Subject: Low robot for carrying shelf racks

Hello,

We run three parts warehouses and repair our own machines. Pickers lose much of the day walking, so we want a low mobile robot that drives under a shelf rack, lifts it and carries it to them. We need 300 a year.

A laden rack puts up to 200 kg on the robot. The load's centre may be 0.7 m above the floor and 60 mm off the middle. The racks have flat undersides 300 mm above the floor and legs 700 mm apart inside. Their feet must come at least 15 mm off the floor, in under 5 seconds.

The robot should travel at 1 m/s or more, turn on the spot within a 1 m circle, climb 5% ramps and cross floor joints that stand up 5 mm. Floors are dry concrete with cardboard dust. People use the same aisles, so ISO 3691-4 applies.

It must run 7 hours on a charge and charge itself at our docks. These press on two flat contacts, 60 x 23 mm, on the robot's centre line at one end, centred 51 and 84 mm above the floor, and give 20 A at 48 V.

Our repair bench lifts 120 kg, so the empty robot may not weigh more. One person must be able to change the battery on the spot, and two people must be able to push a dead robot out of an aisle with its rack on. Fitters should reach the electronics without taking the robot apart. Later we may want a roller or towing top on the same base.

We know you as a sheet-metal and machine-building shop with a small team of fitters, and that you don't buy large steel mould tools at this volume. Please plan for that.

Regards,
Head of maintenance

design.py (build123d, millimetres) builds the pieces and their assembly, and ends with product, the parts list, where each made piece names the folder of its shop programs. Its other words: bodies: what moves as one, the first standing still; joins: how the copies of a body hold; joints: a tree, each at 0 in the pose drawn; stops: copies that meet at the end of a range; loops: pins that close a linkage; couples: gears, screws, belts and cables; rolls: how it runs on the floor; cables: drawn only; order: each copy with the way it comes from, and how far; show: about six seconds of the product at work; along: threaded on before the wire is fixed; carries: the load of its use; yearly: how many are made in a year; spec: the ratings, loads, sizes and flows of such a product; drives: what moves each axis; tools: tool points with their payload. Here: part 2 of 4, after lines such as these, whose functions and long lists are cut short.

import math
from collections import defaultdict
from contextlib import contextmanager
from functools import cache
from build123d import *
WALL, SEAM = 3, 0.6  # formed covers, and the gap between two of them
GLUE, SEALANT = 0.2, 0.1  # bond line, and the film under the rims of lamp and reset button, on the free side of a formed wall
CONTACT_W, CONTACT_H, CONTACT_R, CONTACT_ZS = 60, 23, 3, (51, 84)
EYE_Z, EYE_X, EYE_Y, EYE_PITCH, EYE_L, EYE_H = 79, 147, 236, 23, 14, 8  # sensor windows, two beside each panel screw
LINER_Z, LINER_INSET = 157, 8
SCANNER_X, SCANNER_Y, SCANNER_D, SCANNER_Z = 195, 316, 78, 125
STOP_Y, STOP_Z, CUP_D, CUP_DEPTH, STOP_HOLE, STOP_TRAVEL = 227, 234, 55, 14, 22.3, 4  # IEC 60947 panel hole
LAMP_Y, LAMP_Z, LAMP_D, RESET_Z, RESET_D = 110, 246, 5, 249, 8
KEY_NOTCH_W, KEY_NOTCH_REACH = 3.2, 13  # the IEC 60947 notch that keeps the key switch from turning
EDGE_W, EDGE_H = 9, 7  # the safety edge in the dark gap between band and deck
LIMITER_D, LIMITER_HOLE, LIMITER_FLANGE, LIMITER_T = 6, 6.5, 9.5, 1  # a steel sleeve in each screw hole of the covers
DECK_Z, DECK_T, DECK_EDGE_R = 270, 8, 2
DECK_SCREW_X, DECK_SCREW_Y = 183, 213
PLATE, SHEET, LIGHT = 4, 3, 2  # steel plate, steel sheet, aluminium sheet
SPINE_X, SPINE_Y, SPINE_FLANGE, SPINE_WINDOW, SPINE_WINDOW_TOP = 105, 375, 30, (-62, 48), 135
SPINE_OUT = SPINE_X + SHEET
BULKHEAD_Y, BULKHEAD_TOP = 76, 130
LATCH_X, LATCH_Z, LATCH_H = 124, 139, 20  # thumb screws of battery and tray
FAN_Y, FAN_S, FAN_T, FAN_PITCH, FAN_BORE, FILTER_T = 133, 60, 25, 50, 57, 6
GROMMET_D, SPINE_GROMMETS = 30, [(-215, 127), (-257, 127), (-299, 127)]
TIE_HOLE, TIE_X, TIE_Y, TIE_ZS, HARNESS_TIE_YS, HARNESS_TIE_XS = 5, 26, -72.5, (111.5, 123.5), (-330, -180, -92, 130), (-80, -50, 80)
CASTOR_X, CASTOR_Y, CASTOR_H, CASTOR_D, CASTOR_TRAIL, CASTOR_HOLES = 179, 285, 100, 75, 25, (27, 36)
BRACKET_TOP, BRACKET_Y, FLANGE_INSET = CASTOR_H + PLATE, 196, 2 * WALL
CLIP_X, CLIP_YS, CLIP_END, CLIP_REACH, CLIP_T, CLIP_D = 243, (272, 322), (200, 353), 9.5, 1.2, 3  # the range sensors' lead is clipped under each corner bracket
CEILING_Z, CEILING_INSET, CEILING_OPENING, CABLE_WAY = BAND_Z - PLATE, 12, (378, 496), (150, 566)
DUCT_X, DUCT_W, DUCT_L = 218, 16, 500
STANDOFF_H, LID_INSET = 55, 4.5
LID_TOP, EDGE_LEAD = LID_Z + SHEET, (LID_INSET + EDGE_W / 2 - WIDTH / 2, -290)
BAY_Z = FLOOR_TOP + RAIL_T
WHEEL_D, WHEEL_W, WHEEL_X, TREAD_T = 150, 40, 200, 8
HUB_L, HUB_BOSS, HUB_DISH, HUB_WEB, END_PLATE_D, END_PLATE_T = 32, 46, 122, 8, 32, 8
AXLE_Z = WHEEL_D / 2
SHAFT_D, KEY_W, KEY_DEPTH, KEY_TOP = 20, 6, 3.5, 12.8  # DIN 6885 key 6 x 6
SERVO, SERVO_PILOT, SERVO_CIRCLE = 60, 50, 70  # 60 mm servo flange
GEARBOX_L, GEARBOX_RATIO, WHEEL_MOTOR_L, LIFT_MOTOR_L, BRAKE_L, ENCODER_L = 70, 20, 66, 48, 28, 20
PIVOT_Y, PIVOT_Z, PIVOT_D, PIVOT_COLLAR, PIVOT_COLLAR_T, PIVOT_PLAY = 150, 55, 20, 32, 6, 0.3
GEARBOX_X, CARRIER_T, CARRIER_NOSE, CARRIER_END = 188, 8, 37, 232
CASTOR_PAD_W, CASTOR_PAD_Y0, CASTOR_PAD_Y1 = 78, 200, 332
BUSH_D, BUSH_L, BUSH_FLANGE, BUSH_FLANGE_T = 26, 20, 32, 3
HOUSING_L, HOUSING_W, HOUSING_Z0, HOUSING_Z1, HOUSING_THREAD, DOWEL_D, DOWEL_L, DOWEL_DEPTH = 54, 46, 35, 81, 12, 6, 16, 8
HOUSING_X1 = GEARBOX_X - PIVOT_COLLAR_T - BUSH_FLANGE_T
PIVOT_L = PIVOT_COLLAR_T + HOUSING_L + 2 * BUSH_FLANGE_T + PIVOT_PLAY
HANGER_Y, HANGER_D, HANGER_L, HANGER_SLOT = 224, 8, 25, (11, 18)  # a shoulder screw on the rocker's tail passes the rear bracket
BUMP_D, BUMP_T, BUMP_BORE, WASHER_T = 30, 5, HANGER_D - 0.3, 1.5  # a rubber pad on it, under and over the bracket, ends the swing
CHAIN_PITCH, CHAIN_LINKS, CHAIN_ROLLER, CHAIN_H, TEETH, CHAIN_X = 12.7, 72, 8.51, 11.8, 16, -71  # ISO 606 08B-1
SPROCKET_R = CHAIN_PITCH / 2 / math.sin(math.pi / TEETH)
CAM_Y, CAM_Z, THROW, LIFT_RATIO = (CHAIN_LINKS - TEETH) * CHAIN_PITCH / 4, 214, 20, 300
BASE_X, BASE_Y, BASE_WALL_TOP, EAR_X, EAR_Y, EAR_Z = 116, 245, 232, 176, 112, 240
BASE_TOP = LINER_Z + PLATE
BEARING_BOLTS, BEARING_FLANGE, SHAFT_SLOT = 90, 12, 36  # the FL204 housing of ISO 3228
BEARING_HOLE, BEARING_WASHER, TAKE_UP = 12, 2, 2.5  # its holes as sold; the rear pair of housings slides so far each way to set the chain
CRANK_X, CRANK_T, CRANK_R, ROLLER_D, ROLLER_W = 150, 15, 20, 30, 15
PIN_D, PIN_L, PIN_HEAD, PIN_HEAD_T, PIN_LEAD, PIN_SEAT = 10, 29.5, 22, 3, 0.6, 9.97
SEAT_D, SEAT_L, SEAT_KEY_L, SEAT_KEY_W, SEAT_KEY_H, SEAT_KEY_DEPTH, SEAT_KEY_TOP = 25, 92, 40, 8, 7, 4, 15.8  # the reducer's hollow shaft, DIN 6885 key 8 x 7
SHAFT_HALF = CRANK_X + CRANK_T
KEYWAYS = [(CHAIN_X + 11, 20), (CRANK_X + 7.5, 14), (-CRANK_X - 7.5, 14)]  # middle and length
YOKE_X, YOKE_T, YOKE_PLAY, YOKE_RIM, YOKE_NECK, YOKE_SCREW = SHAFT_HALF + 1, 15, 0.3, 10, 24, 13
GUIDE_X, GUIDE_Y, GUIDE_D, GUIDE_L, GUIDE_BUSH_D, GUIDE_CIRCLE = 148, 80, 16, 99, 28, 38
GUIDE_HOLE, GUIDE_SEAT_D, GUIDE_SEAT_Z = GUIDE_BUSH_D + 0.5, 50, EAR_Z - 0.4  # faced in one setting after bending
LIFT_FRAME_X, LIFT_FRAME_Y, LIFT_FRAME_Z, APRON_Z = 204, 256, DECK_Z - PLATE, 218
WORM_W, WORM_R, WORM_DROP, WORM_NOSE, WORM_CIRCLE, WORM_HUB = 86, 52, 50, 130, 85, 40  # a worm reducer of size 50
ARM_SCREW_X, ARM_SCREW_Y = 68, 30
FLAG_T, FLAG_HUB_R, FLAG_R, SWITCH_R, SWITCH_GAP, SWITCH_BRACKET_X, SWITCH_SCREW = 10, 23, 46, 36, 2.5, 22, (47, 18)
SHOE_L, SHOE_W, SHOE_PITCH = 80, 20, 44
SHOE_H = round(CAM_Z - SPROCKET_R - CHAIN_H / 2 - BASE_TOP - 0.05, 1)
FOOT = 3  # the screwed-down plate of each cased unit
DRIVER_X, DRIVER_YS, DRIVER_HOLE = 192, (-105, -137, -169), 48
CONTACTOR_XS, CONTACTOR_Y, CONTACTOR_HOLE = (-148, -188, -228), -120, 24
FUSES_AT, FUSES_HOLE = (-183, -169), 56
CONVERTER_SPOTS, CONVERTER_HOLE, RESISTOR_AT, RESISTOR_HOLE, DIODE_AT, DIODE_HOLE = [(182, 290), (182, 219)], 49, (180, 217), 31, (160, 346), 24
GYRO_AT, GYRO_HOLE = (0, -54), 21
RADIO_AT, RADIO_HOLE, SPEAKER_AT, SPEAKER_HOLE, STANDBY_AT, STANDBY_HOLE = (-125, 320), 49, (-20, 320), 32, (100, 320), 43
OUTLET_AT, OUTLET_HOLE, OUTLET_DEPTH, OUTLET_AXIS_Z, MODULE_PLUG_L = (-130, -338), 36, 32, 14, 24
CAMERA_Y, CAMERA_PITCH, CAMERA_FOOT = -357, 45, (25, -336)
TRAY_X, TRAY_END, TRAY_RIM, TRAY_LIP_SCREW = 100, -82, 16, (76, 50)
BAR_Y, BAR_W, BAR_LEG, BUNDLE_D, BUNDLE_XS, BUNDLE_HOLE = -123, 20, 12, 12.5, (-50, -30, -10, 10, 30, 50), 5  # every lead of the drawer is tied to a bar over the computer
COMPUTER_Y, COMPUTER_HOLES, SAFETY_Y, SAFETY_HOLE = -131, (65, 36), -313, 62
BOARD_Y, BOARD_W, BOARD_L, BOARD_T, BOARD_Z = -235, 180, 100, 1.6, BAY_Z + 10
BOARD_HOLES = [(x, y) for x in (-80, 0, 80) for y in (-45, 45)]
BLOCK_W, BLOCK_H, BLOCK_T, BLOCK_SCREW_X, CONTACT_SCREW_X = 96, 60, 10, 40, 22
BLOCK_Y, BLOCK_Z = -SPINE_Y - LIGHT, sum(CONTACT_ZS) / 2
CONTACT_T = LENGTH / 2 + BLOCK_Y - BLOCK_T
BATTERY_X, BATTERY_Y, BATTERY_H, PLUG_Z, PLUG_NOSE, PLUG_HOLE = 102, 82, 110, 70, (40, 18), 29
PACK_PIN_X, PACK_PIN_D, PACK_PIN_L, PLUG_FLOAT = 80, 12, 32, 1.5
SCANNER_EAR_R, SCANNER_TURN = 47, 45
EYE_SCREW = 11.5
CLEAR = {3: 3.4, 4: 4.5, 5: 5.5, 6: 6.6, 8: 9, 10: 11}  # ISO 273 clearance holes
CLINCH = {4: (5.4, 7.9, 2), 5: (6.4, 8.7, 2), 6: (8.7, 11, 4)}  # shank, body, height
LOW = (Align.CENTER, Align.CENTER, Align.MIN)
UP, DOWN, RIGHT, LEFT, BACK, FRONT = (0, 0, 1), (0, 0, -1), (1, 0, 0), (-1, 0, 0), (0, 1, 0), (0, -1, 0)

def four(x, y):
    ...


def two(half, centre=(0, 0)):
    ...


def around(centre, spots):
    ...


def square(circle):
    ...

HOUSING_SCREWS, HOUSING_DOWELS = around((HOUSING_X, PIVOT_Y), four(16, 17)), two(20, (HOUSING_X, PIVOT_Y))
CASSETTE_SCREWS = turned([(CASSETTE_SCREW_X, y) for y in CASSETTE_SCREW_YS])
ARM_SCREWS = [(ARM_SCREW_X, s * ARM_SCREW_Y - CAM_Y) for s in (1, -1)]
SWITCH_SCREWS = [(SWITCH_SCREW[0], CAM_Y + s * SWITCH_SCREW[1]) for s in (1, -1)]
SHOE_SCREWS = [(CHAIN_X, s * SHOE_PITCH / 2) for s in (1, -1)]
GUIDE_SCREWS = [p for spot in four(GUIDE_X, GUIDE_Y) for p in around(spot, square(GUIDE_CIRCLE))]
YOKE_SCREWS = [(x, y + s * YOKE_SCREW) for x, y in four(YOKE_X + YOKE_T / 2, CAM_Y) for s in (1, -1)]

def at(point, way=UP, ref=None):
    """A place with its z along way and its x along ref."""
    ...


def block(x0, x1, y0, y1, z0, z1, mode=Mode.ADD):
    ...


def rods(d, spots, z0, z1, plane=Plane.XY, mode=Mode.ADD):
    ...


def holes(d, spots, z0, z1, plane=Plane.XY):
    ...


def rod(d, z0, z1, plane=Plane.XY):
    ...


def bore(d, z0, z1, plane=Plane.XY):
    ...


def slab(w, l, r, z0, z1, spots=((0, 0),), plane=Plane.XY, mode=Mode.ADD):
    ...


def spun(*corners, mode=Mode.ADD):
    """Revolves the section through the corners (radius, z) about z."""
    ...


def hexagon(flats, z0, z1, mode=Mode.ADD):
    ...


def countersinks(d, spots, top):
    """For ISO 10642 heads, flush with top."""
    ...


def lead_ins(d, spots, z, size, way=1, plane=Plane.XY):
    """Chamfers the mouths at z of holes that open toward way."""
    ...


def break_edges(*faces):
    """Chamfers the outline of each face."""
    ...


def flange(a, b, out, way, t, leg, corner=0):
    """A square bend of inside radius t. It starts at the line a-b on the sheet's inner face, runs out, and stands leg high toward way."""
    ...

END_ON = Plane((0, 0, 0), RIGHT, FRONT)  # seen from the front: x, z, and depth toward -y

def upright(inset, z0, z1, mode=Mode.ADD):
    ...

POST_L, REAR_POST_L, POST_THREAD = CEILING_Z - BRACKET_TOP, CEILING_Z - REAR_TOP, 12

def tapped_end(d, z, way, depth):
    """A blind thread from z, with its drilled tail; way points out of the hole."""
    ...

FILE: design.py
def make_contact_plate():
    """The drawer's front, which comes out with the tray."""
    face = END_ON.offset(SPINE_Y)
    with BuildPart() as plate:
        slab(2 * TRAY_X, LATCH_Z - BAY_Z, 4, 0, LIGHT, [(0, (LATCH_Z + BAY_Z) / 2)], face)
        slab(2 * LATCH_X + 22, LATCH_H, 5, 0, LIGHT, [(0, LATCH_Z)], face)
        slab(CONTACT_W + 4, 2 * BLOCK_H - 4, 4, 0, LIGHT, [(0, BAY_Z)], face, Mode.SUBTRACT)  # clear of the contacts' screws and lugs
        slab(100, 22, 10, 0, LIGHT, [(0, LATCH_Z - 13)], face, Mode.SUBTRACT)  # grip
        holes(CLEAR[5], two(LATCH_X, (0, LATCH_Z)), 0, LIGHT, face)
        holes(CLEAR[4], two(TRAY_LIP_SCREW[0], (0, TRAY_LIP_SCREW[1])), 0, LIGHT, face)
        holes(CLINCH[4][0], two(BLOCK_SCREW_X, (0, BLOCK_Z)), 0, LIGHT, face)
    return plate.part


def make_control_board():
    with BuildPart() as board:
        block(-BOARD_W / 2, BOARD_W / 2, -BOARD_L / 2, BOARD_L / 2, 0, BOARD_T)
        holes(3.2, BOARD_HOLES, 0, BOARD_T)
    return board.part


CONTACT_SCREWS = [p for z in CONTACT_ZS for p in two(CONTACT_SCREW_X, (0, z - BLOCK_Z))]
CONTACT_THREAD, CONTACT_TAPS = 8.5, [(0, 0), *two(CONTACT_SCREW_X)]  # the middle one takes the lug
LUG_WINDOW, LUG_WINDOWS = (22, 14, 6), [(-4, z - BLOCK_Z) for z in CONTACT_ZS]


def make_contact_block():
    with BuildPart() as part:
        slab(BLOCK_W, BLOCK_H, 5, 0, BLOCK_T)
        holes(CLEAR[4], two(BLOCK_SCREW_X), 0, BLOCK_T)
        holes(CLEAR[5], CONTACT_SCREWS, 0, BLOCK_T)
        slab(*LUG_WINDOW, 0, BLOCK_T, LUG_WINDOWS, mode=Mode.SUBTRACT)  # the lugs bear on the copper itself
    return part.part


def make_charging_contact():
    with BuildPart() as contact:
        slab(CONTACT_W, CONTACT_H, CONTACT_R, 0, CONTACT_T)
        for x, y in CONTACT_TAPS:
            with BuildPart(mode=Mode.PRIVATE) as blind:
                spun((0, 0), (2.5, 0), (2.5, CONTACT_THREAD), (2.1, CONTACT_THREAD), (2.1, CONTACT_THREAD + 2.4), (0, CONTACT_THREAD + 3.2))
            add(blind.part.moved(Pos(x, y)), mode=Mode.SUBTRACT)
    return contact.part


# ---------------------------------------------------------------- drive modules
@cache
def carrier_outline():
    """Seen from the right: from the gearbox over the pivot to the castor pad."""
    low, high, keel = AXLE_Z - CARRIER_NOSE, AXLE_Z + CARRIER_NOSE, PIVOT_Z - 22
    with BuildSketch() as outline:
        Polygon((-CARRIER_NOSE, low), (CARRIER_NOSE, low), (PIVOT_Y - 20, keel), (PIVOT_Y + 27, keel),
                (CARRIER_END, CASTOR_H - 12), (CARRIER_END, CASTOR_H), (PIVOT_Y, CASTOR_H), (CARRIER_NOSE, high), (-CARRIER_NOSE, high), align=None)
        fillet(outline.vertices().filter_by(lambda v: v.X < CARRIER_END - 1), 8)
    return outline.sketch


def make_drive_carrier():
    """The rocker's web, which serves either side."""
    axle = [(0, AXLE_Z)]
    with BuildPart() as carrier:
        extrude(carrier_outline(), CARRIER_T, dir=UP)
        break_edges(*carrier.faces().filter_by(Plane.XY))
        holes(SERVO_PILOT, axle, 0, CARRIER_T)
        lead_ins(SERVO_PILOT, axle, CARRIER_T, 0.5)
        lead_ins(SERVO_PILOT, axle, 0, 0.5, -1)
        holes(CLEAR[5], around(axle[0], square(SERVO_CIRCLE)), 0, CARRIER_T)
        holes(PIVOT_D, [(PIVOT_Y, PIVOT_Z)], 0, CARRIER_T)
    return carrier.part


def make_castor_pad():
    """About the castor's axis."""
    with BuildPart() as pad:
        slab(CASTOR_PAD_W, CASTOR_PAD_Y1 - CASTOR_PAD_Y0, 8, 0, CARRIER_T, [(0, (CASTOR_PAD_Y0 + CASTOR_PAD_Y1) / 2 - CASTOR_Y)])
        holes(8, four(*CASTOR_HOLES), 0, CARRIER_T)
        holes(6, [(0, HANGER_Y - CASTOR_Y)], 0, CARRIER_T)
    return pad.part


JOURNAL_D, SPIGOT_L, PIVOT_THREAD, PIVOT_LEAD = PIVOT_D - 0.05, CARRIER_T - 1, 16, 0.8


def make_pivot_pin():
    """Its collar stands on the carrier at z = 0, and is welded all round."""
    r, collar = JOURNAL_D / 2, PIVOT_COLLAR / 2
    with BuildPart() as pin:
        spun((0, -PIVOT_L), (r - PIVOT_LEAD, -PIVOT_L), (r, PIVOT_LEAD - PIVOT_L), (r, -PIVOT_COLLAR_T), (collar, -PIVOT_COLLAR_T), (collar, 0), (r, 0),
             (r, SPIGOT_L - PIVOT_LEAD), (r - PIVOT_LEAD, SPIGOT_L), (0, SPIGOT_L))
        tapped_end(8, -PIVOT_L, -1, PIVOT_THREAD)
    return pin.part


def make_pivot_housing():
    """Both bushes sit in one bore."""
    x0, pivot = HOUSING_X1 - HOUSING_L, [(PIVOT_Y, PIVOT_Z)]
    with BuildPart() as housing:
        block(x0, HOUSING_X1, PIVOT_Y - HOUSING_W / 2, PIVOT_Y + HOUSING_W / 2, HOUSING_Z0, HOUSING_Z1)
        holes(BUSH_D, pivot, x0, HOUSING_X1, Plane.YZ)
        lead_ins(BUSH_D, pivot, HOUSING_X1, 0.5, 1, Plane.YZ)
        lead_ins(BUSH_D, pivot, x0, 0.5, -1, Plane.YZ)
        holes(6, HOUSING_SCREWS, HOUSING_Z1 - HOUSING_THREAD - 2, HOUSING_Z1)
        holes(5, HOUSING_SCREWS, HOUSING_Z1 - HOUSING_THREAD - 5, HOUSING_Z1)
        holes(DOWEL_D, HOUSING_DOWELS, HOUSING_Z1 - DOWEL_DEPTH - 1, HOUSING_Z1)
    return housing.part


def make_bump_pad():
    with BuildPart() as pad:
        rod(BUMP_D, 0, BUMP_T)
        bore(BUMP_BORE, 0, BUMP_T)
    return pad.part


def keyed_bore(z0, z1, d=SHAFT_D, w=KEY_W, top=KEY_TOP):
    """A bore with its DIN 6885 keyway toward +x."""
    bore(d, z0, z1)
    block(0, top, -w / 2, w / 2, z0, z1, Mode.SUBTRACT)


HUB_D, HUB_HOLE, HUB_HOLE_R = WHEEL_D - 2 * TREAD_T, 22, 42


def make_wheel_hub():
    """The rim is knurled to key the tread."""
    with BuildPart() as hub:
        spun((0, 0), (HUB_D / 2, 0), (HUB_D / 2, WHEEL_W), (HUB_DISH / 2, WHEEL_W), (HUB_DISH / 2, HUB_WEB), (HUB_BOSS / 2, HUB_WEB), (HUB_BOSS / 2, HUB_L), (0, HUB_L))
        keyed_bore(0, HUB_L)
        lead_ins(SHAFT_D, [(0, 0)], 0, 0.5, -1)
        with Locations((0, 0, WHEEL_W)):
            with PolarLocations(HUB_HOLE_R, 6):
                Hole(HUB_HOLE / 2)
    return hub.part


def make_wheel_end_plate():
    """Thick enough to pass its screw's 16 kN to the hub, which then drives by friction on the shaft's shoulder up to the rated torque."""
    with BuildPart() as plate:
        rod(END_PLATE_D, 0, END_PLATE_T)
        bore(CLEAR[8], 0, END_PLATE_T)
    return plate.part


def make_wheel_tread():
    with BuildPart() as tread:
        with BuildSketch(Plane.XZ) as section:
            with BuildLine():
                crown = ThreePointArc((WHEEL_D / 2 - 0.8, 0), (WHEEL_D / 2, WHEEL_W / 2), (WHEEL_D / 2 - 0.8, WHEEL_W))
                Polyline(crown @ 1, (HUB_D / 2, WHEEL_W), (HUB_D / 2, 0), crown @ 0)
            make_face()
            fillet(section.vertices().group_by(Axis.X)[-1], 3)
        revolve(axis=Axis.Z)
    return tread.part


# ---------------------------------------------------------------- lift cassette
def make_lift_base():
    flat = BASE_X - 2 * PLATE
    with BuildPart() as base:
        block(-flat, flat, -BASE_Y, BASE_Y, LINER_Z, BASE_TOP)
        slab(WORM_W + 10, 330, 16, LINER_Z, BASE_TOP, [(0, -66)], mode=Mode.SUBTRACT)  # the gear motor hangs through
        for s in (1, -1):
            wall = Plane.YZ.offset(s * (BASE_X - PLATE / 2))
            flange((s * flat, -BASE_Y, BASE_TOP), (s * flat, BASE_Y, BASE_TOP), (s, 0, 0), UP, PLATE, BASE_WALL_TOP - BASE_TOP, 5)
            flange((s * BASE_X, -EAR_Y, BASE_WALL_TOP), (s * BASE_X, EAR_Y, BASE_WALL_TOP), UP, (s, 0, 0), PLATE, EAR_X - BASE_X, 12)
            with BuildSketch(wall):
                with Locations(*two(CAM_Y, (0, CAM_Z + 20))):
                    SlotCenterToCenter(40, SHAFT_SLOT, rotation=90)  # the shafts drop in
                with Locations((0, 198)):
                    RectangleRounded(150, 36, 12)
                with Locations(*two(BEARING_BOLTS / 2, (-CAM_Y, CAM_Z))):
                    Circle(CLEAR[10] / 2)
                with Locations(*two(BEARING_BOLTS / 2, (CAM_Y, CAM_Z))):
                    SlotCenterToCenter(2 * TAKE_UP, CLEAR[10])
            extrude(amount=PLATE / 2, both=True, mode=Mode.SUBTRACT)
        holes(GUIDE_HOLE, four(GUIDE_X, GUIDE_Y), EAR_Z - PLATE, EAR_Z)
        holes(GUIDE_SEAT_D, four(GUIDE_X, GUIDE_Y), GUIDE_SEAT_Z, EAR_Z)
        holes(4, GUIDE_SCREWS, EAR_Z - PLATE, EAR_Z)
        holes(CLEAR[6], CASSETTE_SCREWS, LINER_Z, BASE_TOP)
        holes(CLINCH[6][0], ARM_SCREWS, LINER_Z, BASE_TOP)
        holes(4, SWITCH_SCREWS + SHOE_SCREWS, LINER_Z, BASE_TOP)
    return base.part


def make_lift_frame():
    x, y = LIFT_FRAME_X - 2 * PLATE, LIFT_FRAME_Y - 2 * PLATE
    with BuildPart() as frame:
        block(-x, x, -y, y, LIFT_FRAME_Z, DECK_Z)
        slab(230, 450, 15, LIFT_FRAME_Z, DECK_Z, mode=Mode.SUBTRACT)
        for s in (1, -1):  # the apron guards chain and cranks under the raised deck
            flange((s * x, 2 - y, LIFT_FRAME_Z), (s * x, y - 2, LIFT_FRAME_Z), (s, 0, 0), DOWN, PLATE, LIFT_FRAME_Z - APRON_Z, 3)
            flange((2 - x, s * y, LIFT_FRAME_Z), (x - 2, s * y, LIFT_FRAME_Z), (0, s, 0), DOWN, PLATE, LIFT_FRAME_Z - APRON_Z, 3)
        holes(CLEAR[8], four(DECK_SCREW_X, DECK_SCREW_Y), LIFT_FRAME_Z, DECK_Z)
        holes(CLEAR[5], YOKE_SCREWS + four(GUIDE_X, GUIDE_Y), LIFT_FRAME_Z, DECK_Z)
        countersinks(5, YOKE_SCREWS + four(GUIDE_X, GUIDE_Y), DECK_Z)
        holes(7, GUIDE_SCREWS, LIFT_FRAME_Z, DECK_Z)  # the ball bushes are tightened through these, once the posts have lined them up
    return frame.part


CAMSHAFT_D, CAMSHAFT_SEAT_D, CAMSHAFT_LEAD = SHAFT_D - 0.04, SEAT_D - 0.04, 0.8


def make_camshaft():
    with BuildPart() as shaft:
        rod(CAMSHAFT_D, -SHAFT_HALF, SHAFT_HALF, Plane.YZ)
        rod(CAMSHAFT_SEAT_D, -SEAT_L / 2, SEAT_L / 2, Plane.YZ)
        chamfer(shaft.edges().filter_by(GeomType.CIRCLE).filter_by(lambda e: e.radius > SHAFT_D / 2 or abs(e.arc_center.X) > SEAT_L), CAMSHAFT_LEAD)
        with BuildSketch(Plane.XY.offset(SHAFT_D / 2 - KEY_DEPTH)):
            for x, length in KEYWAYS:
                open_end = 8 if abs(x) > CRANK_X else 0
                with Locations((x + math.copysign(open_end / 2, x), 0)):
                    SlotOverall(length + open_end, KEY_W)
        extrude(amount=KEY_W, mode=Mode.SUBTRACT)
        with BuildSketch(Plane.XY.offset(SEAT_D / 2 - SEAT_KEY_DEPTH)):
            SlotOverall(SEAT_KEY_L, SEAT_KEY_W)
        extrude(amount=SEAT_KEY_H, mode=Mode.SUBTRACT)
    return shaft.part


CRANK_NOSE = 13


@cache
def crank_outline():
    lean = math.asin((CRANK_R - CRANK_NOSE) / THROW)
    hub, nose = Vector(-math.sin(lean), math.cos(lean)) * CRANK_R, Vector(-THROW, 0) + Vector(-math.sin(lean), math.cos(lean)) * CRANK_NOSE
    with BuildSketch() as outline:
        with BuildLine():
            ThreePointArc(hub, (CRANK_R, 0), (hub.X, -hub.Y))
            Line((hub.X, -hub.Y), (nose.X, -nose.Y))
            ThreePointArc((nose.X, -nose.Y), (-THROW - CRANK_NOSE, 0), nose)
            Line(nose, hub)
        make_face()
    return outline.sketch


def make_crank():
    with BuildPart() as crank:
        extrude(crank_outline(), CRANK_T, dir=UP)
        keyed_bore(0, CRANK_T)
        holes(PIN_SEAT, [(-THROW, 0)], 0, CRANK_T)  # the roller's pin is pressed in
        holes(6, [(0, CRANK_T / 2)], KEY_TOP - 1, CRANK_R, Plane.YZ)  # set screw on the key
    return crank.part


def make_roller_pin():
    """A ground seat for the NATR10 roller; the head covers its side washer."""
    r, head = PIN_D / 2, PIN_HEAD / 2
    with BuildPart() as pin:
        spun((0, -PIN_L), (r - PIN_LEAD, -PIN_L), (r, PIN_LEAD - PIN_L), (r, 0), (head, 0), (head, PIN_HEAD_T - 0.5), (head - 0.5, PIN_HEAD_T), (0, PIN_HEAD_T))
    return pin.part


YOKE_H, YOKE_RUN, YOKE_THREAD = LIFT_FRAME_Z - CAM_Z + THROW, 2 * THROW + 6, 14
TRACK_HRC, TRACK_SKIN = 54, 1.5  # the roller's track is induction hardened all round the slot, and the threads stay soft


@cache
def yoke_outline():
    """About the roller's middle; the slot's upper face rests on the roller."""
    with BuildSketch() as outline:
        SlotCenterToCenter(YOKE_RUN, ROLLER_D + 2 * YOKE_RIM)
        Rectangle(2 * YOKE_NECK, YOKE_H, align=(Align.CENTER, Align.MIN))
        fillet(outline.vertices().filter_by(lambda v: abs(abs(v.X) - YOKE_NECK) < 0.01 and 1 < v.Y < YOKE_H - 1), 20)
    return outline.sketch


@cache
def yoke_slot():
    with BuildSketch() as slot:
        with Locations((0, 0.02 - YOKE_PLAY / 2)):
            SlotCenterToCenter(YOKE_RUN, ROLLER_D + YOKE_PLAY)
    return slot.sketch


def make_yoke():
    with BuildPart() as yoke:
        extrude(yoke_outline(), YOKE_T, dir=UP)
        extrude(yoke_slot(), YOKE_T, dir=UP, mode=Mode.SUBTRACT)
        with BuildPart(mode=Mode.PRIVATE) as blind:
            spun((0, 0), (2.5, 0), (2.5, YOKE_THREAD), (2.1, YOKE_THREAD), (2.1, YOKE_THREAD + 3), (0, YOKE_THREAD + 4.2))
        with Locations(*[at((x, YOKE_H, YOKE_T / 2), FRONT) for x in (YOKE_SCREW, -YOKE_SCREW)]):
            add(blind.part, mode=Mode.SUBTRACT)
    return yoke.part


def make_guide_post():
    """A length of linear shaft, hardened and ground to h6 as sold."""
    with BuildPart() as post:
        rod(GUIDE_D, 0, GUIDE_L)
        chamfer(post.edges().filter_by(GeomType.CIRCLE), 0.6)
        tapped_end(6, 0, -1, POST_THREAD)
        tapped_end(5, GUIDE_L, 1, POST_THREAD)
    return post.part


def standing_bracket(x, y, half, top, foot):
    """An angle on the lift base: its upright starts at x, its foot runs toward +x."""
    toe = BASE_TOP + PLATE
    block(x + 2 * PLATE, foot, y - half, y + half, BASE_TOP, toe)
    flange((x + 2 * PLATE, y - half, toe), (x + 2 * PLATE, y + half, toe), LEFT, UP, PLATE, top - toe, 8)


def make_torque_arm():
    face = Plane((WORM_W / 2, -CAM_Y, CAM_Z), BACK, RIGHT)
    with BuildPart() as arm:
        standing_bracket(WORM_W / 2, -CAM_Y, 44, CAM_Z + 44, ARM_SCREW_X + 12)
        bore(WORM_HUB + 4, 0, PLATE, face)
        holes(CLEAR[8], square(WORM_CIRCLE), 0, PLATE, face)
        holes(CLEAR[6], ARM_SCREWS, BASE_TOP, BASE_TOP + PLATE)
    return arm.part


def make_switch_bracket():
    face = Plane((SWITCH_BRACKET_X, CAM_Y, CAM_Z), BACK, RIGHT)
    with BuildPart() as bracket:
        standing_bracket(SWITCH_BRACKET_X, CAM_Y, SWITCH_R + 14, CAM_Z + 16, SWITCH_SCREW[0] + 9)
        with BuildSketch(face):
            with Locations((0, 15)):
                SlotCenterToCenter(30, SEAT_D + 8, rotation=90)
            with Locations(*two(SWITCH_R)):
                Circle(6.25)
        extrude(amount=PLATE, mode=Mode.SUBTRACT)
        holes(CLEAR[4], SWITCH_SCREWS, BASE_TOP, BASE_TOP + PLATE)
    return bracket.part


def make_switch_flag():
    with BuildPart() as flag:
        with BuildSketch():
            Circle(FLAG_HUB_R)
            with Locations((0, FLAG_R / 2)):
                RectangleRounded(16, FLAG_R, 4)
        extrude(amount=FLAG_T)
        keyed_bore(0, FLAG_T, SEAT_D + 0.2, SEAT_KEY_W + 0.2, SEAT_KEY_TOP)
        holes(6, [(0, FLAG_T / 2)], SEAT_KEY_TOP - 1, FLAG_HUB_R, Plane.YZ)
    return flag.part


SHOE_SINK, SHOE_LEAD = 6.5, 2


def make_chain_shoe():
    spots = [(0, s * SHOE_PITCH / 2) for s in (1, -1)]
    with BuildPart() as shoe:
        slab(SHOE_W, SHOE_L, 4, 0, SHOE_H)
        chamfer(shoe.faces().sort_by(Axis.Z)[-1].edges(), SHOE_LEAD)
        holes(CLEAR[4], spots, 0, SHOE_H)
        holes(8, spots, SHOE_H - SHOE_SINK, SHOE_H)
    return shoe.part


# ---------------------------------------------------------------- bought: fasteners
def shank(d, length):
    tip = min(0.12 * d, 0.6)
    return [(0, -length), (d / 2 - tip, -length), (d / 2, tip - length)]


def make_cap_screw(d, length):
    head, key = {3: (5.5, 2.5), 4: (7, 3), 5: (8.5, 4), 6: (10, 5), 8: (13, 6), 10: (16, 8)}[d]
    with BuildPart() as screw:
        spun(*shank(d, length), (d / 2, 0), (head / 2, 0), (head / 2, 0.9 * d), (head / 2 - 0.1 * d, d), (0, d))
        hexagon(key, 0.45 * d, d, Mode.SUBTRACT)
    return screw.part


def make_button_screw(d, length):
    head, key = {3: (5.7, 2), 4: (7.6, 2.5), 5: (9.5, 3), 6: (10.5, 4)}[d]
    with BuildPart() as screw:
        with BuildSketch(Plane.XZ):
            with BuildLine():
                Polyline((0.22 * head, 0.55 * d), (0, 0.55 * d), *shank(d, length), (d / 2, 0), (head / 2, 0), (head / 2, 0.08 * d))
                RadiusArc((head / 2, 0.08 * d), (0.22 * head, 0.55 * d), -0.6 * head)
            make_face()
        revolve(axis=Axis.Z)
        hexagon(key, 0.22 * d, d, Mode.SUBTRACT)
    return screw.part


def make_countersunk_screw(d, length):
    with BuildPart() as screw:
        spun(*shank(d, length), (d / 2, -0.62 * d), (1.12 * d, 0), (0, 0))
        hexagon({3: 2, 5: 3, 8: 5}[d], -0.44 * d, 0, Mode.SUBTRACT)
    return screw.part


def make_set_screw(d, length):
    with BuildPart() as screw:
        spun(*shank(d, length), (d / 2, 0), (0, 0))
        hexagon(d / 2, -0.4 * length, 0, Mode.SUBTRACT)
    return screw.part


def make_hexagon_screw(d, length):
    with BuildPart() as screw:
        spun(*shank(d, length), (d / 2, 0), (0, 0))
        hexagon({4: 7}[d], 0, 0.7 * d)
    return screw.part


def make_thumb_screw():
    with BuildPart() as screw:
        spun(*shank(5, 10), (2.5, 0), (9.5, 0), (10, 0.5), (10, 3.5), (9.5, 4), (0, 4))
    return screw.part


def make_nut(d, flats, height):
    with BuildPart() as nut:
        hexagon(flats, 0, height)
        bore(d, 0, height)
    return nut.part


def make_lock_nut(d, flats, height):
    with BuildPart() as nut:
        hexagon(flats, 0, height)
        spun((0, height), (0.47 * flats, height), (0.4 * flats, height + 0.3 * d), (0, height + 0.3 * d))
        bore(d, 0, height + 0.3 * d)
    return nut.part


def make_castor_stud():  # without the ribs and groove under its head, into which the plate flows
    with BuildPart() as stud:
        spun(*shank(8, 20), (4, 0), (5.6, 0), (5.6, 1.8), (0, 1.8))
    return stud.part


def make_ring(outer, inner, height):
    with BuildPart() as ring:
        rod(outer, 0, height)
        bore(inner, 0, height)
    return ring.part


def make_clinch_nut(d):
    neck, body, height = CLINCH[d]
    with BuildPart() as nut:
        spun((d / 2, -0.9), (neck / 2, -0.9), (neck / 2, 0), (body / 2, 0), (body / 2, height), (d / 2, height))
    return nut.part


def make_weld_nut():
    with BuildPart() as nut:
        slab(14, 14, 2, 0, 6.5)
        bore(8, 0, 6.5)
    return nut.part


def make_band_standoff():
    with BuildPart() as standoff:
        hexagon(7, 0, STANDOFF_H)
        spun(*shank(4, 8), (2, 0), (0, 0))
        bore(4, STANDOFF_H - 10, STANDOFF_H)
    return standoff.part


def make_key(length, width=KEY_W, height=KEY_W):
    with BuildPart() as key:
        with BuildSketch():
            SlotOverall(length, width)
        extrude(amount=height)
    return key.part


def make_limiter(length):
    """Its flange lies on the cover at z = 0, and its end on the steel behind."""
    with BuildPart() as sleeve:
        rod(LIMITER_FLANGE, 0, LIMITER_T)
        rod(LIMITER_D, -length, 0)
        bore(4.2, -length, LIMITER_T)
    return sleeve.part


def make_dowel():
    r = (DOWEL_D + 0.01) / 2  # ground to m6
    with BuildPart() as dowel:
        spun((0, 0), (r - 0.4, 0), (r, 1.2), (r, DOWEL_L), (2, DOWEL_L), (2, DOWEL_L - 6), (0, DOWEL_L - 6))
    return dowel.part


def make_pack_pin():
    r = PACK_PIN_D / 2
    with BuildPart() as pin:
        spun((0, 0), (r, 0), (r, PACK_PIN_L - 10), (r - 4, PACK_PIN_L), (0, PACK_PIN_L))
        bore(6, 0, 12)
    return pin.part


def make_cable_duct():  # without its slots and clip-on lid
    with BuildPart() as duct:
        block(-DUCT_W / 2, DUCT_W / 2, -DUCT_L / 2, DUCT_L / 2, 0, DUCT_W)
        block(1 - DUCT_W / 2, DUCT_W / 2 - 1, -DUCT_L, DUCT_L, 1, DUCT_W, Mode.SUBTRACT)
    return duct.part


def make_grommet():
    r = GROMMET_D / 2
    with BuildPart() as grommet:
        spun((r - 3, 2), (r + 3, 2), (r + 3, 0), (r, 0), (r, -SHEET), (r + 1, -SHEET), (r - 0.5, -SHEET - 2), (r - 3, -SHEET - 2))
    return grommet.part


TRIM_WALL, TRIM_DEPTH = 1.2, 6


def make_edge_trim(length, t):
    with BuildPart() as trim:
        block(-t / 2 - TRIM_WALL, t / 2 + TRIM_WALL, -length / 2, length / 2, -TRIM_DEPTH, TRIM_WALL)
        block(0.1 - t / 2, t / 2 - 0.1, -length, length, -TRIM_DEPTH, 0, Mode.SUBTRACT)  # its jaws pinch the sheet
    return trim.part

def make_cable_tie():
    """Closed through a wall of the frame, round a drive's motor and encoder cables."""
    low, high, strap = TIE_ZS[0] + 0.5, TIE_ZS[1] - 0.5, 1.1
    with BuildSketch() as bundle:
        Polygon((SPINE_X, low), (SPINE_OUT + 13, low), (SPINE_OUT + 14.1, low + 1), (SPINE_OUT + 14.1, low + 3.2), (SPINE_OUT + 7.3, high), (SPINE_X, high), align=None)
    with BuildPart() as tie:
        with BuildSketch(END_ON):
            offset(bundle.sketch, strap)
            add(bundle.sketch, mode=Mode.SUBTRACT)
        extrude(amount=1.8, both=True)
        block(SPINE_X - 4.5, SPINE_X - 0.5, -3, 3, low + 2.5, high - 2.5)
    return tie.part


def make_bundle_tie():
    """Closed round six leads and through the tie bar, whose upper face is z = 0."""
    strap = 1.1
    with BuildSketch() as bundle:
        with Locations((0, BUNDLE_D / 2)):
            Circle(BUNDLE_D / 2)
        Polygon((-BUNDLE_HOLE + 0.6, -SHEET), (BUNDLE_HOLE - 0.6, -SHEET), (BUNDLE_HOLE - 0.6, BUNDLE_D / 2), (-BUNDLE_HOLE + 0.6, BUNDLE_D / 2), align=None)
    with BuildPart() as tie:
        with BuildSketch(END_ON):
            offset(bundle.sketch, strap)
            add(bundle.sketch, mode=Mode.SUBTRACT)
        extrude(amount=1.8, both=True)
        block(-3, 3, -3, 3, -SHEET - 4.5, -SHEET - 0.5)
    return tie.part


CLIP_RISE = CLIP_T + CLIP_D / 2


def make_cable_clip():  # with its two legs as one
    """The lead runs along y, and the screw stands on +x."""
    with BuildPart() as clip:
        with BuildSketch(END_ON):
            Rectangle(CLIP_REACH + 5, 2 * CLIP_T, align=Align.MIN)
            with Locations((0, CLIP_RISE)):
                Circle(CLIP_RISE)
                Circle(CLIP_D / 2, mode=Mode.SUBTRACT)
        extrude(amount=5, both=True)
        holes(4.4, [(CLIP_REACH, 0)], 0, 2 * CLIP_T)
    return clip.part


LUG_T, LUG_REACH = 0.8, 9


def make_lug():
    with BuildPart() as lug:
        with BuildSketch():
            with Locations((LUG_REACH / 2, 0)):
                SlotCenterToCenter(LUG_REACH, 9)
        extrude(amount=LUG_T)
        bore(5.3, 0, LUG_T)
        rods(6, [(LUG_REACH, 0)], 0, 9)
    return lug.part


# ---------------------------------------------------------------- bought: running gear
CASTOR_PLATE = 5


def make_castor_plate():
    with BuildPart() as plate:
        slab(70, 90, 8, -CASTOR_PLATE, 0)
        holes(CLEAR[8], four(*CASTOR_HOLES), -CASTOR_PLATE, 0)
        spun((0, 0), (28, 0), (28, -13.9), (8, -13.9), (8, -17), (12, -17), (12, -19), (0, -19))  # upper race and king pin
    return plate.part


CASTOR_AXLE = Plane((0, CASTOR_TRAIL, CASTOR_D / 2 - CASTOR_H), BACK, RIGHT)


def make_castor_fork():
    axle = CASTOR_AXLE.origin
    with BuildPart() as fork:
        rod(60, -22, -14)
        with BuildSketch(Plane.YZ):
            Polygon((-24, -22), (axle.Y - 10, axle.Z - 7), (axle.Y + 12, axle.Z), (28, -22), align=None)
            with Locations((axle.Y, axle.Z)):
                Circle(13)
        extrude(amount=5.8, both=True)
        rod(12, -20, 20, CASTOR_AXLE)
        for z in (-22, 20):
            rod(20, z, z + 2, CASTOR_AXLE)
        spun((0, -14), (8.05, -14), (8.05, -16.9), (12.1, -16.9), (12.1, -19.1), (0, -19.1), mode=Mode.SUBTRACT)
    return fork.part


def make_castor_wheel():
    r = CASTOR_D / 2
    with BuildPart() as wheel:
        spun((6.03, 0), (r - 2, 0), (r, 2), (r, 14), (r - 2, 16), (r - 9, 16), (r - 11, 13.9), (6.03, 13.9))
    return wheel.part


SERVO_HOLES = square(SERVO_CIRCLE)
SERVO_FLANGE, SERVO_SHAFT, SERVO_SHAFT_L = 7, 14, 30


def servo_length(z0, z1):
    """A length of the motor's body, with its corners relieved for the flange screws."""
    slab(SERVO, SERVO, 4, z0, z1)
    holes(13, SERVO_HOLES, z0, z1)
    slab(12, 12, 1, z0, z1, four(SERVO / 2 - 1, SERVO / 2 - 1), mode=Mode.SUBTRACT)


def make_servo_stator(length):
    with BuildPart() as case:
        servo_length(-length, -SERVO_FLANGE)
        slab(SERVO, SERVO, 4, -SERVO_FLANGE, 0)
        rod(SERVO_PILOT - 0.04, 0, 3)
        holes(CLEAR[5], SERVO_HOLES, -SERVO_FLANGE, 0)
        bore(SERVO_SHAFT + 0.06, -length, 3)
        bore(31, 8 - length, -12)
    return case.part


def make_servo_rotor(length):
    with BuildPart() as rotor:
        rod(SERVO_SHAFT, -length - BRAKE_L - 10, SERVO_SHAFT_L)
        rod(30, 8.1 - length, -12.1)
        block(0, 9, -2.5, 2.5, 7, SERVO_SHAFT_L - 3)  # its key
        rod(40, -length - 16, -length - 12)  # brake disc
        rod(32, -length - BRAKE_L - 10, -length - BRAKE_L - 9)  # code disc
    return rotor.part


SERVO_PLUG_UP, SERVO_PLUG_SIDE = SERVO / 2 + 7, 12


def make_servo_brake():
    with BuildPart() as brake:
        servo_length(-BRAKE_L, 0)
        bore(SERVO_SHAFT + 1, -BRAKE_L, 0)
        bore(42, -16.2, -11.8)
        slab(14, 16, 2, -20, -2, [(SERVO_PLUG_UP - 0.5, SERVO_PLUG_SIDE)])  # power and brake plug
    return brake.part


def make_servo_encoder():
    with BuildPart() as cap:
        servo_length(-ENCODER_L, 0)
        bore(36, -13, 0)
        slab(14, 14, 2, -18, -2, [(SERVO_PLUG_UP - 0.5, -SERVO_PLUG_SIDE)])
    return cap.part


def servo_seat(z, plane=Plane.XY):
    """A gearbox's motor flange at z, with the pilot and four M5 holes."""
    slab(SERVO, SERVO, 4, z, z + 12, plane=plane)
    bore(SERVO_PILOT, z, z + 3.5, plane)
    holes(5, SERVO_HOLES, z, z + 12, plane)


def make_gearbox_housing():
    with BuildPart() as housing:
        rod(SERVO, -GEARBOX_L, 0)
        slab(62, 62, 8, -12, 0)
        rod(SERVO_PILOT - 0.04, 0, 5)
        servo_seat(-GEARBOX_L)
        holes(5, SERVO_HOLES, -12, 0)
        bore(25.06, -GEARBOX_L, 5)  # output bearings and lip seal
        bore(48, -34, -22)
    return housing.part


SHOULDER = WHEEL_X - GEARBOX_X
WHEEL_KEY, WHEEL_SHAFT = 28, HUB_L - 0.5


def make_gearbox_output():
    with BuildPart() as shaft:
        spun((0, -30), (23, -30), (23, -22.1), (12.5, -22.1), (12.5, SHOULDER), (SHAFT_D / 2 - 0.01, SHOULDER), (SHAFT_D / 2 - 0.01, SHOULDER + WHEEL_SHAFT - 1),
             (SHAFT_D / 2 - 1, SHOULDER + WHEEL_SHAFT), (0, SHOULDER + WHEEL_SHAFT))
        bore(8, SHOULDER + WHEEL_SHAFT - 18, SHOULDER + WHEEL_SHAFT)
        with BuildSketch(Plane((SHAFT_D / 2 - KEY_DEPTH, 0, SHOULDER + HUB_L / 2), UP, RIGHT)):
            SlotOverall(WHEEL_KEY, KEY_W)
        extrude(amount=KEY_W, mode=Mode.SUBTRACT)
    return shaft.part


def keyed_sleeve(z):
    """Takes the shaft of a motor whose flange lies at z."""
    bore(SERVO_SHAFT + 0.02, z, z + SERVO_SHAFT_L + 0.5)
    block(0, 9.3, -2.51, 2.51, z, z + SERVO_SHAFT_L, Mode.SUBTRACT)


def make_gearbox_input():
    with BuildPart() as sun:
        rod(25, 4 - GEARBOX_L, -33.9)
        rod(30, -33.9, -30.1)
        keyed_sleeve(-GEARBOX_L)
    return sun.part


def make_bush():
    """The underside of its flange lies at z = 0."""
    with BuildPart() as bush:
        rod(BUSH_FLANGE, 0, BUSH_FLANGE_T)
        rod(BUSH_D + 0.04, BUSH_FLANGE_T - BUSH_L, 0)
        bore(PIVOT_D + 0.02, -BUSH_L, BUSH_FLANGE_T)
        chamfer(bush.edges().filter_by(GeomType.CIRCLE).filter_by(lambda e: abs(e.arc_center.Z) > 0.1), 0.5)
    return bush.part


def make_hanger():
    """An ISO 7379 shoulder screw; its shoulder stands on z = 0."""
    r, top = HANGER_D / 2, HANGER_L + 5.5
    with BuildPart() as screw:
        spun(*shank(6, 11), (3, 0), (r, 0), (r, HANGER_L), (6.5, HANGER_L), (6.5, top - 0.5), (6, top), (0, top))
        hexagon(4, top - 3.3, top, Mode.SUBTRACT)
    return screw.part


# ---------------------------------------------------------------- bought: lift
# The reducer's z is the camshaft, its x points up and its -y toward the motor.
WORM_AXIS = Plane((-WORM_DROP, -WORM_NOSE, 0), RIGHT, BACK)
WORM_LENGTH, WORM_D = WORM_NOSE + 48, 20


def make_worm_housing():
    with BuildPart() as housing:
        rod(2 * WORM_R, -WORM_W / 2, WORM_W / 2)
        slab(SERVO, SERVO, 12, WORM_NOSE - 70, WORM_LENGTH, plane=WORM_AXIS)
        rod(SERVO, 0, WORM_NOSE - 70, WORM_AXIS)  # 5:1 planetary stage
        servo_seat(0, WORM_AXIS)
        holes(8, square(WORM_CIRCLE), WORM_W / 2 - 12, WORM_W / 2)
        bore(WORM_HUB + 0.06, -WORM_W / 2, WORM_W / 2)
        bore(2 * WORM_DROP - WORM_D + 6, -12, 12)
        bore(25.06, 0, 40, WORM_AXIS)
        bore(WORM_D + 0.06, 40, WORM_LENGTH - 8, WORM_AXIS)
    return housing.part


def make_worm_wheel():
    with BuildPart() as wheel:
        rod(WORM_HUB, -SEAT_L / 2, SEAT_L / 2)
        rod(2 * WORM_DROP - WORM_D - 0.4, -11.9, 11.9)
        keyed_bore(-SEAT_L / 2, SEAT_L / 2, SEAT_D, SEAT_KEY_W, SEAT_KEY_TOP)
    return wheel.part


def make_worm():
    with BuildPart() as worm:
        rod(25, 4, 39.9)
        rod(WORM_D, 39.9, WORM_LENGTH - 8.1)
        keyed_sleeve(0)
    return worm.part


GRUB_Z = 29


def make_bearing_housing():
    lean = math.asin((30 - 11.5) / (BEARING_BOLTS / 2))
    hub, lug = Vector(math.sin(lean), math.cos(lean)) * 30, Vector(BEARING_BOLTS / 2, 0) + Vector(math.sin(lean), math.cos(lean)) * 11.5
    with BuildPart() as housing:
        with BuildSketch():
            Circle(30)
            with Locations(*two(BEARING_BOLTS / 2)):
                Circle(11.5)
            Polygon(*[(x * p.X, y * p.Y) for x, y, pair in ((1, 1, (lug, hub)), (-1, 1, (hub, lug)), (-1, -1, (lug, hub)), (1, -1, (hub, lug))) for p in pair], align=None)
        extrude(amount=BEARING_FLANGE)
        rod(55, BEARING_FLANGE, 25.5)
        bore(44, 0, 6.5)
        bore(44, 23.5, 25.5)
        bore(28.26, 0, 25.5)
        bore(34.1, 11, 19)  # outer race
        holes(BEARING_HOLE, two(BEARING_BOLTS / 2), 0, BEARING_FLANGE)
    return housing.part


def make_bearing_inner_ring():
    with BuildPart() as ring:
        rod(28.2, 2.3, 33.3)
        rod(34, 11.05, 18.95)  # balls
        bore(SHAFT_D, 0, 34)
        holes(6, [(0, GRUB_Z)], 0, 15, Plane.YZ)
    return ring.part


SPROCKET_T, SPROCKET_L, SPROCKET_HUB, SPROCKET_SCREW_Z = 7.2, 28, 45, 14


def make_sprocket():
    seat, tip = CHAIN_ROLLER / 2 + 0.06, SPROCKET_R + 2.6
    with BuildPart() as sprocket:
        with BuildSketch(Plane.XY.offset(-SPROCKET_T / 2)):
            Circle(tip)
            with PolarLocations(SPROCKET_R, TEETH):
                Circle(seat, mode=Mode.SUBTRACT)
                Polygon((-0.5 * seat, -0.866 * seat), (3, -0.866 * seat - 2.4), (3, 0.866 * seat + 2.4), (-0.5 * seat, 0.866 * seat), align=None, mode=Mode.SUBTRACT)
        extrude(amount=SPROCKET_T)
        rod(SPROCKET_HUB, 0, SPROCKET_L - SPROCKET_T / 2)
        keyed_bore(-SPROCKET_T, SPROCKET_L)
        holes(6, [(0, SPROCKET_SCREW_Z)], KEY_TOP - 1, SPROCKET_HUB, Plane.YZ)
    return sprocket.part


def make_chain():
    """Its middle lies between the two sprockets, which are on x."""
    run, wrap, pins = (CHAIN_LINKS - TEETH) // 2, TEETH // 2, []
    for s, centre in ((1, Vector(2 * CAM_Y, 0)), (-1, Vector())):
        pins += [centre + Vector((k - run) * CHAIN_PITCH, SPROCKET_R) * s for k in range(run)]
        pins += [centre + Vector(0, s * SPROCKET_R).rotate(Axis.Z, -360 * k / TEETH) for k in range(wrap)]
    with BuildPart() as chain:
        with BuildSketch(Plane.XY.offset(3.9), Plane.XY.offset(-7.2)):
            SlotCenterToCenter(2 * CAM_Y, 2 * SPROCKET_R + CHAIN_H)  # the link plates as two bands
            SlotCenterToCenter(2 * CAM_Y, 2 * SPROCKET_R - CHAIN_H, mode=Mode.SUBTRACT)
        extrude(amount=3.3)
        spots = [(p.X - CAM_Y, p.Y) for p in pins]
        rods(CHAIN_ROLLER, spots, -3.9, 3.9)
        rods(4.45, spots, -8.5, 8.5)
    return chain.part


def make_roller_inner_ring():
    with BuildPart() as ring:
        spun((5.01, 0), (11.5, 0), (11.5, 2), (7, 2), (7, ROLLER_W - 2), (11.5, ROLLER_W - 2), (11.5, ROLLER_W), (5.01, ROLLER_W))
    return ring.part


def make_roller():
    with BuildPart() as roller:
        spun((7.03, 2.1), (11.6, 2.1), (11.6, 0.5), (ROLLER_D / 2, 0.5), (ROLLER_D / 2, ROLLER_W - 0.5), (11.6, ROLLER_W - 0.5), (11.6, ROLLER_W - 2.1), (7.03, ROLLER_W - 2.1))
    return roller.part


GUIDE_FLANGE, GUIDE_SINK = 6, 4.1


def make_ball_bush():
    with BuildPart() as bush:
        spun((GUIDE_D / 2 + 0.02, -31), (GUIDE_BUSH_D / 2 - 0.5, -31), (GUIDE_BUSH_D / 2, -30.5), (GUIDE_BUSH_D / 2, 0), (24, 0), (24, GUIDE_FLANGE), (GUIDE_D / 2 + 0.02, GUIDE_FLANGE))
        holes(CLEAR[4], square(GUIDE_CIRCLE), 0, GUIDE_FLANGE)
        holes(7.5, square(GUIDE_CIRCLE), GUIDE_FLANGE - GUIDE_SINK, GUIDE_FLANGE)
    return bush.part


SWITCH_L = 46


def make_proximity_switch():
    with BuildPart() as switch:
        spun((0, 0), (5.5, 0), (6, 0.5), (6, SWITCH_L - 6), (4, SWITCH_L - 5), (3, SWITCH_L), (0, SWITCH_L))
    return switch.part


# ---------------------------------------------------------------- bought: electrics
def row(count, pitch, y=0):
    return [((k - (count - 1) / 2) * pitch, y) for k in range(count)]


# The plugs on top of each cased unit: their height, and where they stand.
SOCKETS = {
    "Servo driver": (76, row(6, 14)), "Contactor": (56, [(0, -11), (0, 11), (-12, 0)]),
    "Fuse block": (38, row(6, 15, -8) + row(6, 15, 8)), "Converter": (32, row(2, 60)), "Braking resistor": (24, row(1, 0)), "Blocking diode": (22, row(2, 20)),
    "Inertial sensor": (22, row(1, 0)), "Computer": (54, row(9, 12, -36)), "Safety controller": (66, row(8, 13, -11) + row(7, 13, 11)),
    "Radio": (30, row(1, 0, -15)), "Speaker": (32, row(1, 0)), "Standby battery": (40, row(2, 30)), "Module outlet": (34, row(2, 30)),
}


def cased(unit, w, l, foot_w, screws, foot_l=None, r=3):
    """A case on a screwed-down foot, with its plugs."""
    top, plugs = SOCKETS[unit]
    slab(foot_w, foot_l or l, 3, 0, FOOT)
    slab(w, l, r, FOOT, top - 6)
    holes(CLEAR[4], screws, 0, FOOT)
    slab(10, 8, 1, top - 6, top, plugs)


def make_servo_driver():
    with BuildPart() as driver:
        cased("Servo driver", 84, 28, 108, two(DRIVER_HOLE))
        slab(10, 4, 1, -50, 50, [(14, z) for z in range(14, 66, 8)], Plane.YZ, Mode.SUBTRACT)  # fins, along the fan's stream
    return driver.part


def make_contactor():
    with BuildPart() as contactor:
        cased("Contactor", 38, 38, 30, [(0, s * CONTACTOR_HOLE) for s in (1, -1)], 60, 14)
    return contactor.part


def make_fuse_block():
    with BuildPart() as fuses:
        cased("Fuse block", 100, 30, 124, two(FUSES_HOLE))
    return fuses.part


def make_converter():
    with BuildPart() as converter:
        cased("Converter", 86, 44, 110, two(CONVERTER_HOLE))
        slab(3, 50, 1, 20, 30, row(6, 7), mode=Mode.SUBTRACT)
    return converter.part


def make_braking_resistor():
    with BuildPart() as resistor:
        cased("Braking resistor", 50, 28, 74, two(RESISTOR_HOLE))
        slab(60, 2.5, 1, 12, 20, [(0, -9), (0, 9)], mode=Mode.SUBTRACT)
    return resistor.part


def make_blocking_diode():
    with BuildPart() as diode:
        cased("Blocking diode", 36, 24, 60, two(DIODE_HOLE))
    return diode.part


def make_standby_battery():
    with BuildPart() as battery:
        cased("Standby battery", 74, 48, 98, two(STANDBY_HOLE))
    return battery.part


def make_inertial_sensor():
    with BuildPart() as sensor:
        cased("Inertial sensor", 30, 28, 54, two(GYRO_HOLE))
    return sensor.part


def make_computer():
    with BuildPart() as computer:
        cased("Computer", 116, 94, 144, four(*COMPUTER_HOLES))
        slab(4, 80, 1, 38, 50, row(13, 8, 14), mode=Mode.SUBTRACT)  # fins
    return computer.part


def make_safety_controller():
    with BuildPart() as controller:
        cased("Safety controller", 110, 45, 136, two(SAFETY_HOLE))
    return controller.part


def make_radio():
    with BuildPart() as radio:
        cased("Radio", 86, 56, 110, two(RADIO_HOLE))
        rods(9, two(30, (0, 14)), -64, -27, END_ON)  # two antennas
    return radio.part


def make_speaker():
    with BuildPart() as speaker:
        cased("Speaker", 52, 52, 76, two(SPEAKER_HOLE), r=20)
        spun((0, 0), (21, 0), (7, 8), (0, 8), mode=Mode.SUBTRACT)
    return speaker.part


OUTLET_MOUTH, MODULE_LEADS = Plane((0, OUTLET_DEPTH / 2, OUTLET_AXIS_Z), RIGHT, BACK), row(3, 6)


def make_module_outlet():
    """Its socket lies level, and faces the top module that stands in the ceiling's opening."""
    with BuildPart() as outlet:
        cased("Module outlet", 60, OUTLET_DEPTH, 84, two(OUTLET_HOLE))
        bore(20, -12, 0, OUTLET_MOUTH)
    return outlet.part


def make_module_plug():
    with BuildPart() as plug:
        spun((0, -10), (9.5, -10), (10, -9.5), (10, 0), (12, 0), (12, 14), (10, 16), (10, MODULE_PLUG_L), (0, MODULE_PLUG_L))
    return plug.part


def make_safety_edge():
    with BuildPart() as edge:
        upright(LID_INSET, LID_TOP, LID_TOP + EDGE_H)
        upright(LID_INSET + EDGE_W, LID_TOP, LID_TOP + EDGE_H, Mode.SUBTRACT)
        fillet(edge.faces().sort_by(Axis.Z)[-1].edges(), 3)
    return edge.part


def make_battery():
    face, top = END_ON.offset(-SPINE_Y - LIGHT), BAY_Z + BATTERY_H
    with BuildPart() as battery:
        slab(2 * BATTERY_X, BATTERY_H, 3, -SPINE_Y, -BATTERY_Y, [(0, (BAY_Z + top) / 2)], END_ON)
        slab(2 * LATCH_X + 22, LATCH_H, 5, 0, LIGHT, [(0, LATCH_Z)], face)
        holes(CLEAR[5], two(LATCH_X, (0, LATCH_Z)), 0, LIGHT, face)
        slab(PLUG_NOSE[0] + 0.2, PLUG_NOSE[1] + 0.2, 3, -BATTERY_Y - 16, 0, [(0, PLUG_Z)], END_ON, Mode.SUBTRACT)  # socket, 2 deeper than the plug
        holes(PACK_PIN_D + 1, two(PACK_PIN_X, (0, PLUG_Z)), -BATTERY_Y - PACK_PIN_L, 0, END_ON)  # steel bushes for the guide pins
        slab(100, 44, 8, -SPINE_Y, 20 - SPINE_Y, [(0, 85)], END_ON, Mode.SUBTRACT)  # room behind the handle
        rods(10, two(56, (0, 85)), -12, LIGHT, face)
        rods(10, [(SPINE_Y + 11, 85)], -56, 56, Plane.YZ)
        rods(22, [(80, 60)], -6, LIGHT, face)  # isolator
    return battery.part


PLUG_DEPTH, PLUG_LEADS = 26, row(5, 9, BULKHEAD_Y - 16)


def make_battery_plug():
    face = END_ON.offset(-BULKHEAD_Y)
    with BuildPart() as plug:
        slab(2 * PLUG_HOLE + 14, 28, 4, 0, 6, [(0, PLUG_Z)], face)
        slab(46, 24, 3, 6, PLUG_DEPTH, [(0, PLUG_Z)], face)
        slab(*PLUG_NOSE, 4, -19.9, 0, [(0, PLUG_Z)], face)
        chamfer(plug.faces().sort_by(Axis.Y)[-1].edges(), 3)  # leads the floating nose in
        holes(4, two(PLUG_HOLE, (0, PLUG_Z)), 0, 6, face)
    return plug.part


SCANNER_EAR, SCANNER_PLUG, SCANNER_PLUGS = 5, Plane((0, 0, 17), UP, (-1, 1, 0)), [(0, -8), (0, 8)]


def make_scanner():
    """Its scan plane lies 61 above its foot, between the wheel arches and the band."""
    r, top = SCANNER_D / 2, CEILING_Z - 2 - SCANNER_Z
    with BuildPart() as scanner:
        spun((0, 0), (r, 0), (r, 38), (r - 2, 40), (27, 42), (23, top - 4), (24, top - 4), (24, top), (0, top))
        with BuildSketch():
            SlotCenterToCenter(2 * SCANNER_EAR_R, 14)
        extrude(amount=SCANNER_EAR)
        holes(CLEAR[5], two(SCANNER_EAR_R), 0, SCANNER_EAR)
        rods(10, SCANNER_PLUGS, 0, r + 8, SCANNER_PLUG)  # supply with safe outputs, and Ethernet
    return scanner.part


def make_camera():
    with BuildPart() as camera:
        slab(90, 26, 10, 0, 32)
        holes(3, two(CAMERA_PITCH / 2), 0, 7)
        holes(11, row(4, 19), 31, 32)  # two infrared lenses, projector, colour lens
        rods(8, [(0, 10)], 40, 52, Plane.YZ)  # plug
    return camera.part


EYE_BODY, EYE_PLUGS = 10, [(-26, 0), (-14, 0)]  # both on the side away from the castor


def make_eye():
    """An infrared range sensor; z = 0 is the outer face of the flange that it sits behind."""
    back = -PLATE - EYE_BODY
    with BuildPart() as eye:
        slab(66, 16, 3, back, -PLATE)
        with BuildSketch(Plane.XY.offset(-PLATE)):
            with Locations(*two(EYE_PITCH)):
                SlotOverall(EYE_L - 1.6, EYE_H - 0.8)
        extrude(amount=PLATE + FLANGE_INSET - 0.7)
        holes(3, [(EYE_SCREW, 0)], -PLATE - 7, 0)
        bore(6, -PLATE - 3, 0)
        slab(8, 6, 1, back - 3, back, EYE_PLUGS)
    return eye.part


STOP_BACK = 35


def make_stop_body():
    with BuildPart() as body:
        spun((0, -STOP_BACK), (10.5, -STOP_BACK), (10.5, -15), (11, -14.5), (11, 0), (14.75, 0), (14.75, 9), (13, 11), (7.05, 11), (7.05, 8), (9.1, 8), (9.1, 5 - STOP_TRAVEL), (0, 5 - STOP_TRAVEL))
    return body.part


def make_stop_head():
    with BuildPart() as head:
        with BuildSketch(Plane.XZ):
            with BuildLine():
                Polyline((0, 31), (0, 5), (9, 5), (9, 8), (7, 8), (7, 16), (14, 16), (20, 20), (20, 27), (18.5, 29))
                RadiusArc((18.5, 29), (0, 31), -87)
            make_face()
        revolve(axis=Axis.Z)
    return head.part


def make_reset_button():
    with BuildPart() as button:
        spun((0, -16), (RESET_D / 2, -16), (RESET_D / 2, SEALANT), (5.25, SEALANT), (5.25, 0.6), (4.5, 1.2), (3, 1.2), (3, 0.8), (0, 0.8))
    return button.part


BUTTON_BACK, KEY_BACK_L = 30, 42


def make_latching_button():
    with BuildPart() as button:
        spun((0, -BUTTON_BACK), (10, -BUTTON_BACK), (10, -15), (11, -14.5), (11, 0), (12.5, 0), (12.5, 0.6), (11, 1.6), (9, 1.6), (9, 0.6), (8, 0.6), (8, 1.2), (0, 1.2))
    return button.part


def make_key_switch():
    """With its key drawn out."""
    with BuildPart() as switch:
        spun((0, -KEY_BACK_L), (10, -KEY_BACK_L), (10, -15), (11, -14.5), (11, 0), (14.5, 0), (14.5, 1.5), (13, 3), (8, 3), (8, 2.2), (0, 2.2))
        block(-1, 1, 10, KEY_NOTCH_REACH - 1, -WALL + 0.5, 0)  # the lug in the wall's notch
        block(-1.1, 1.1, -4, 4, -12, 3, Mode.SUBTRACT)
    return switch.part


def make_lamp():
    with BuildPart() as lamp:
        spun((0, -16), (LAMP_D / 2, -16), (LAMP_D / 2, SEALANT), (3.25, SEALANT), (3.25, 0.5), (2, 1), (0, 1))
    return lamp.part


def make_fan_frame():
    """The air leaves past the struts, toward -z."""
    with BuildPart() as frame:
        for z in (0, FAN_T - 4):
            slab(FAN_S, FAN_S, 4, z, z + 4)
        rod(FAN_S - 0.4, 0, FAN_T)
        rods(9, four(FAN_PITCH / 2, FAN_PITCH / 2), 0, FAN_T)
        with PolarLocations(31, 4, 45):
            Box(4, 3, FAN_T, align=LOW)
        bore(FAN_BORE, 0, FAN_T)
        spun((0, 0), (15.5, 0), (15.5, 3), (2, 3), (2, 14), (4, 14), (4, 16), (0, 16))
        with PolarLocations(22, 3):
            Box(14.5, 3.5, 3, align=LOW)
        holes(4.3, four(FAN_PITCH / 2, FAN_PITCH / 2), 0, FAN_T)
    return frame.part
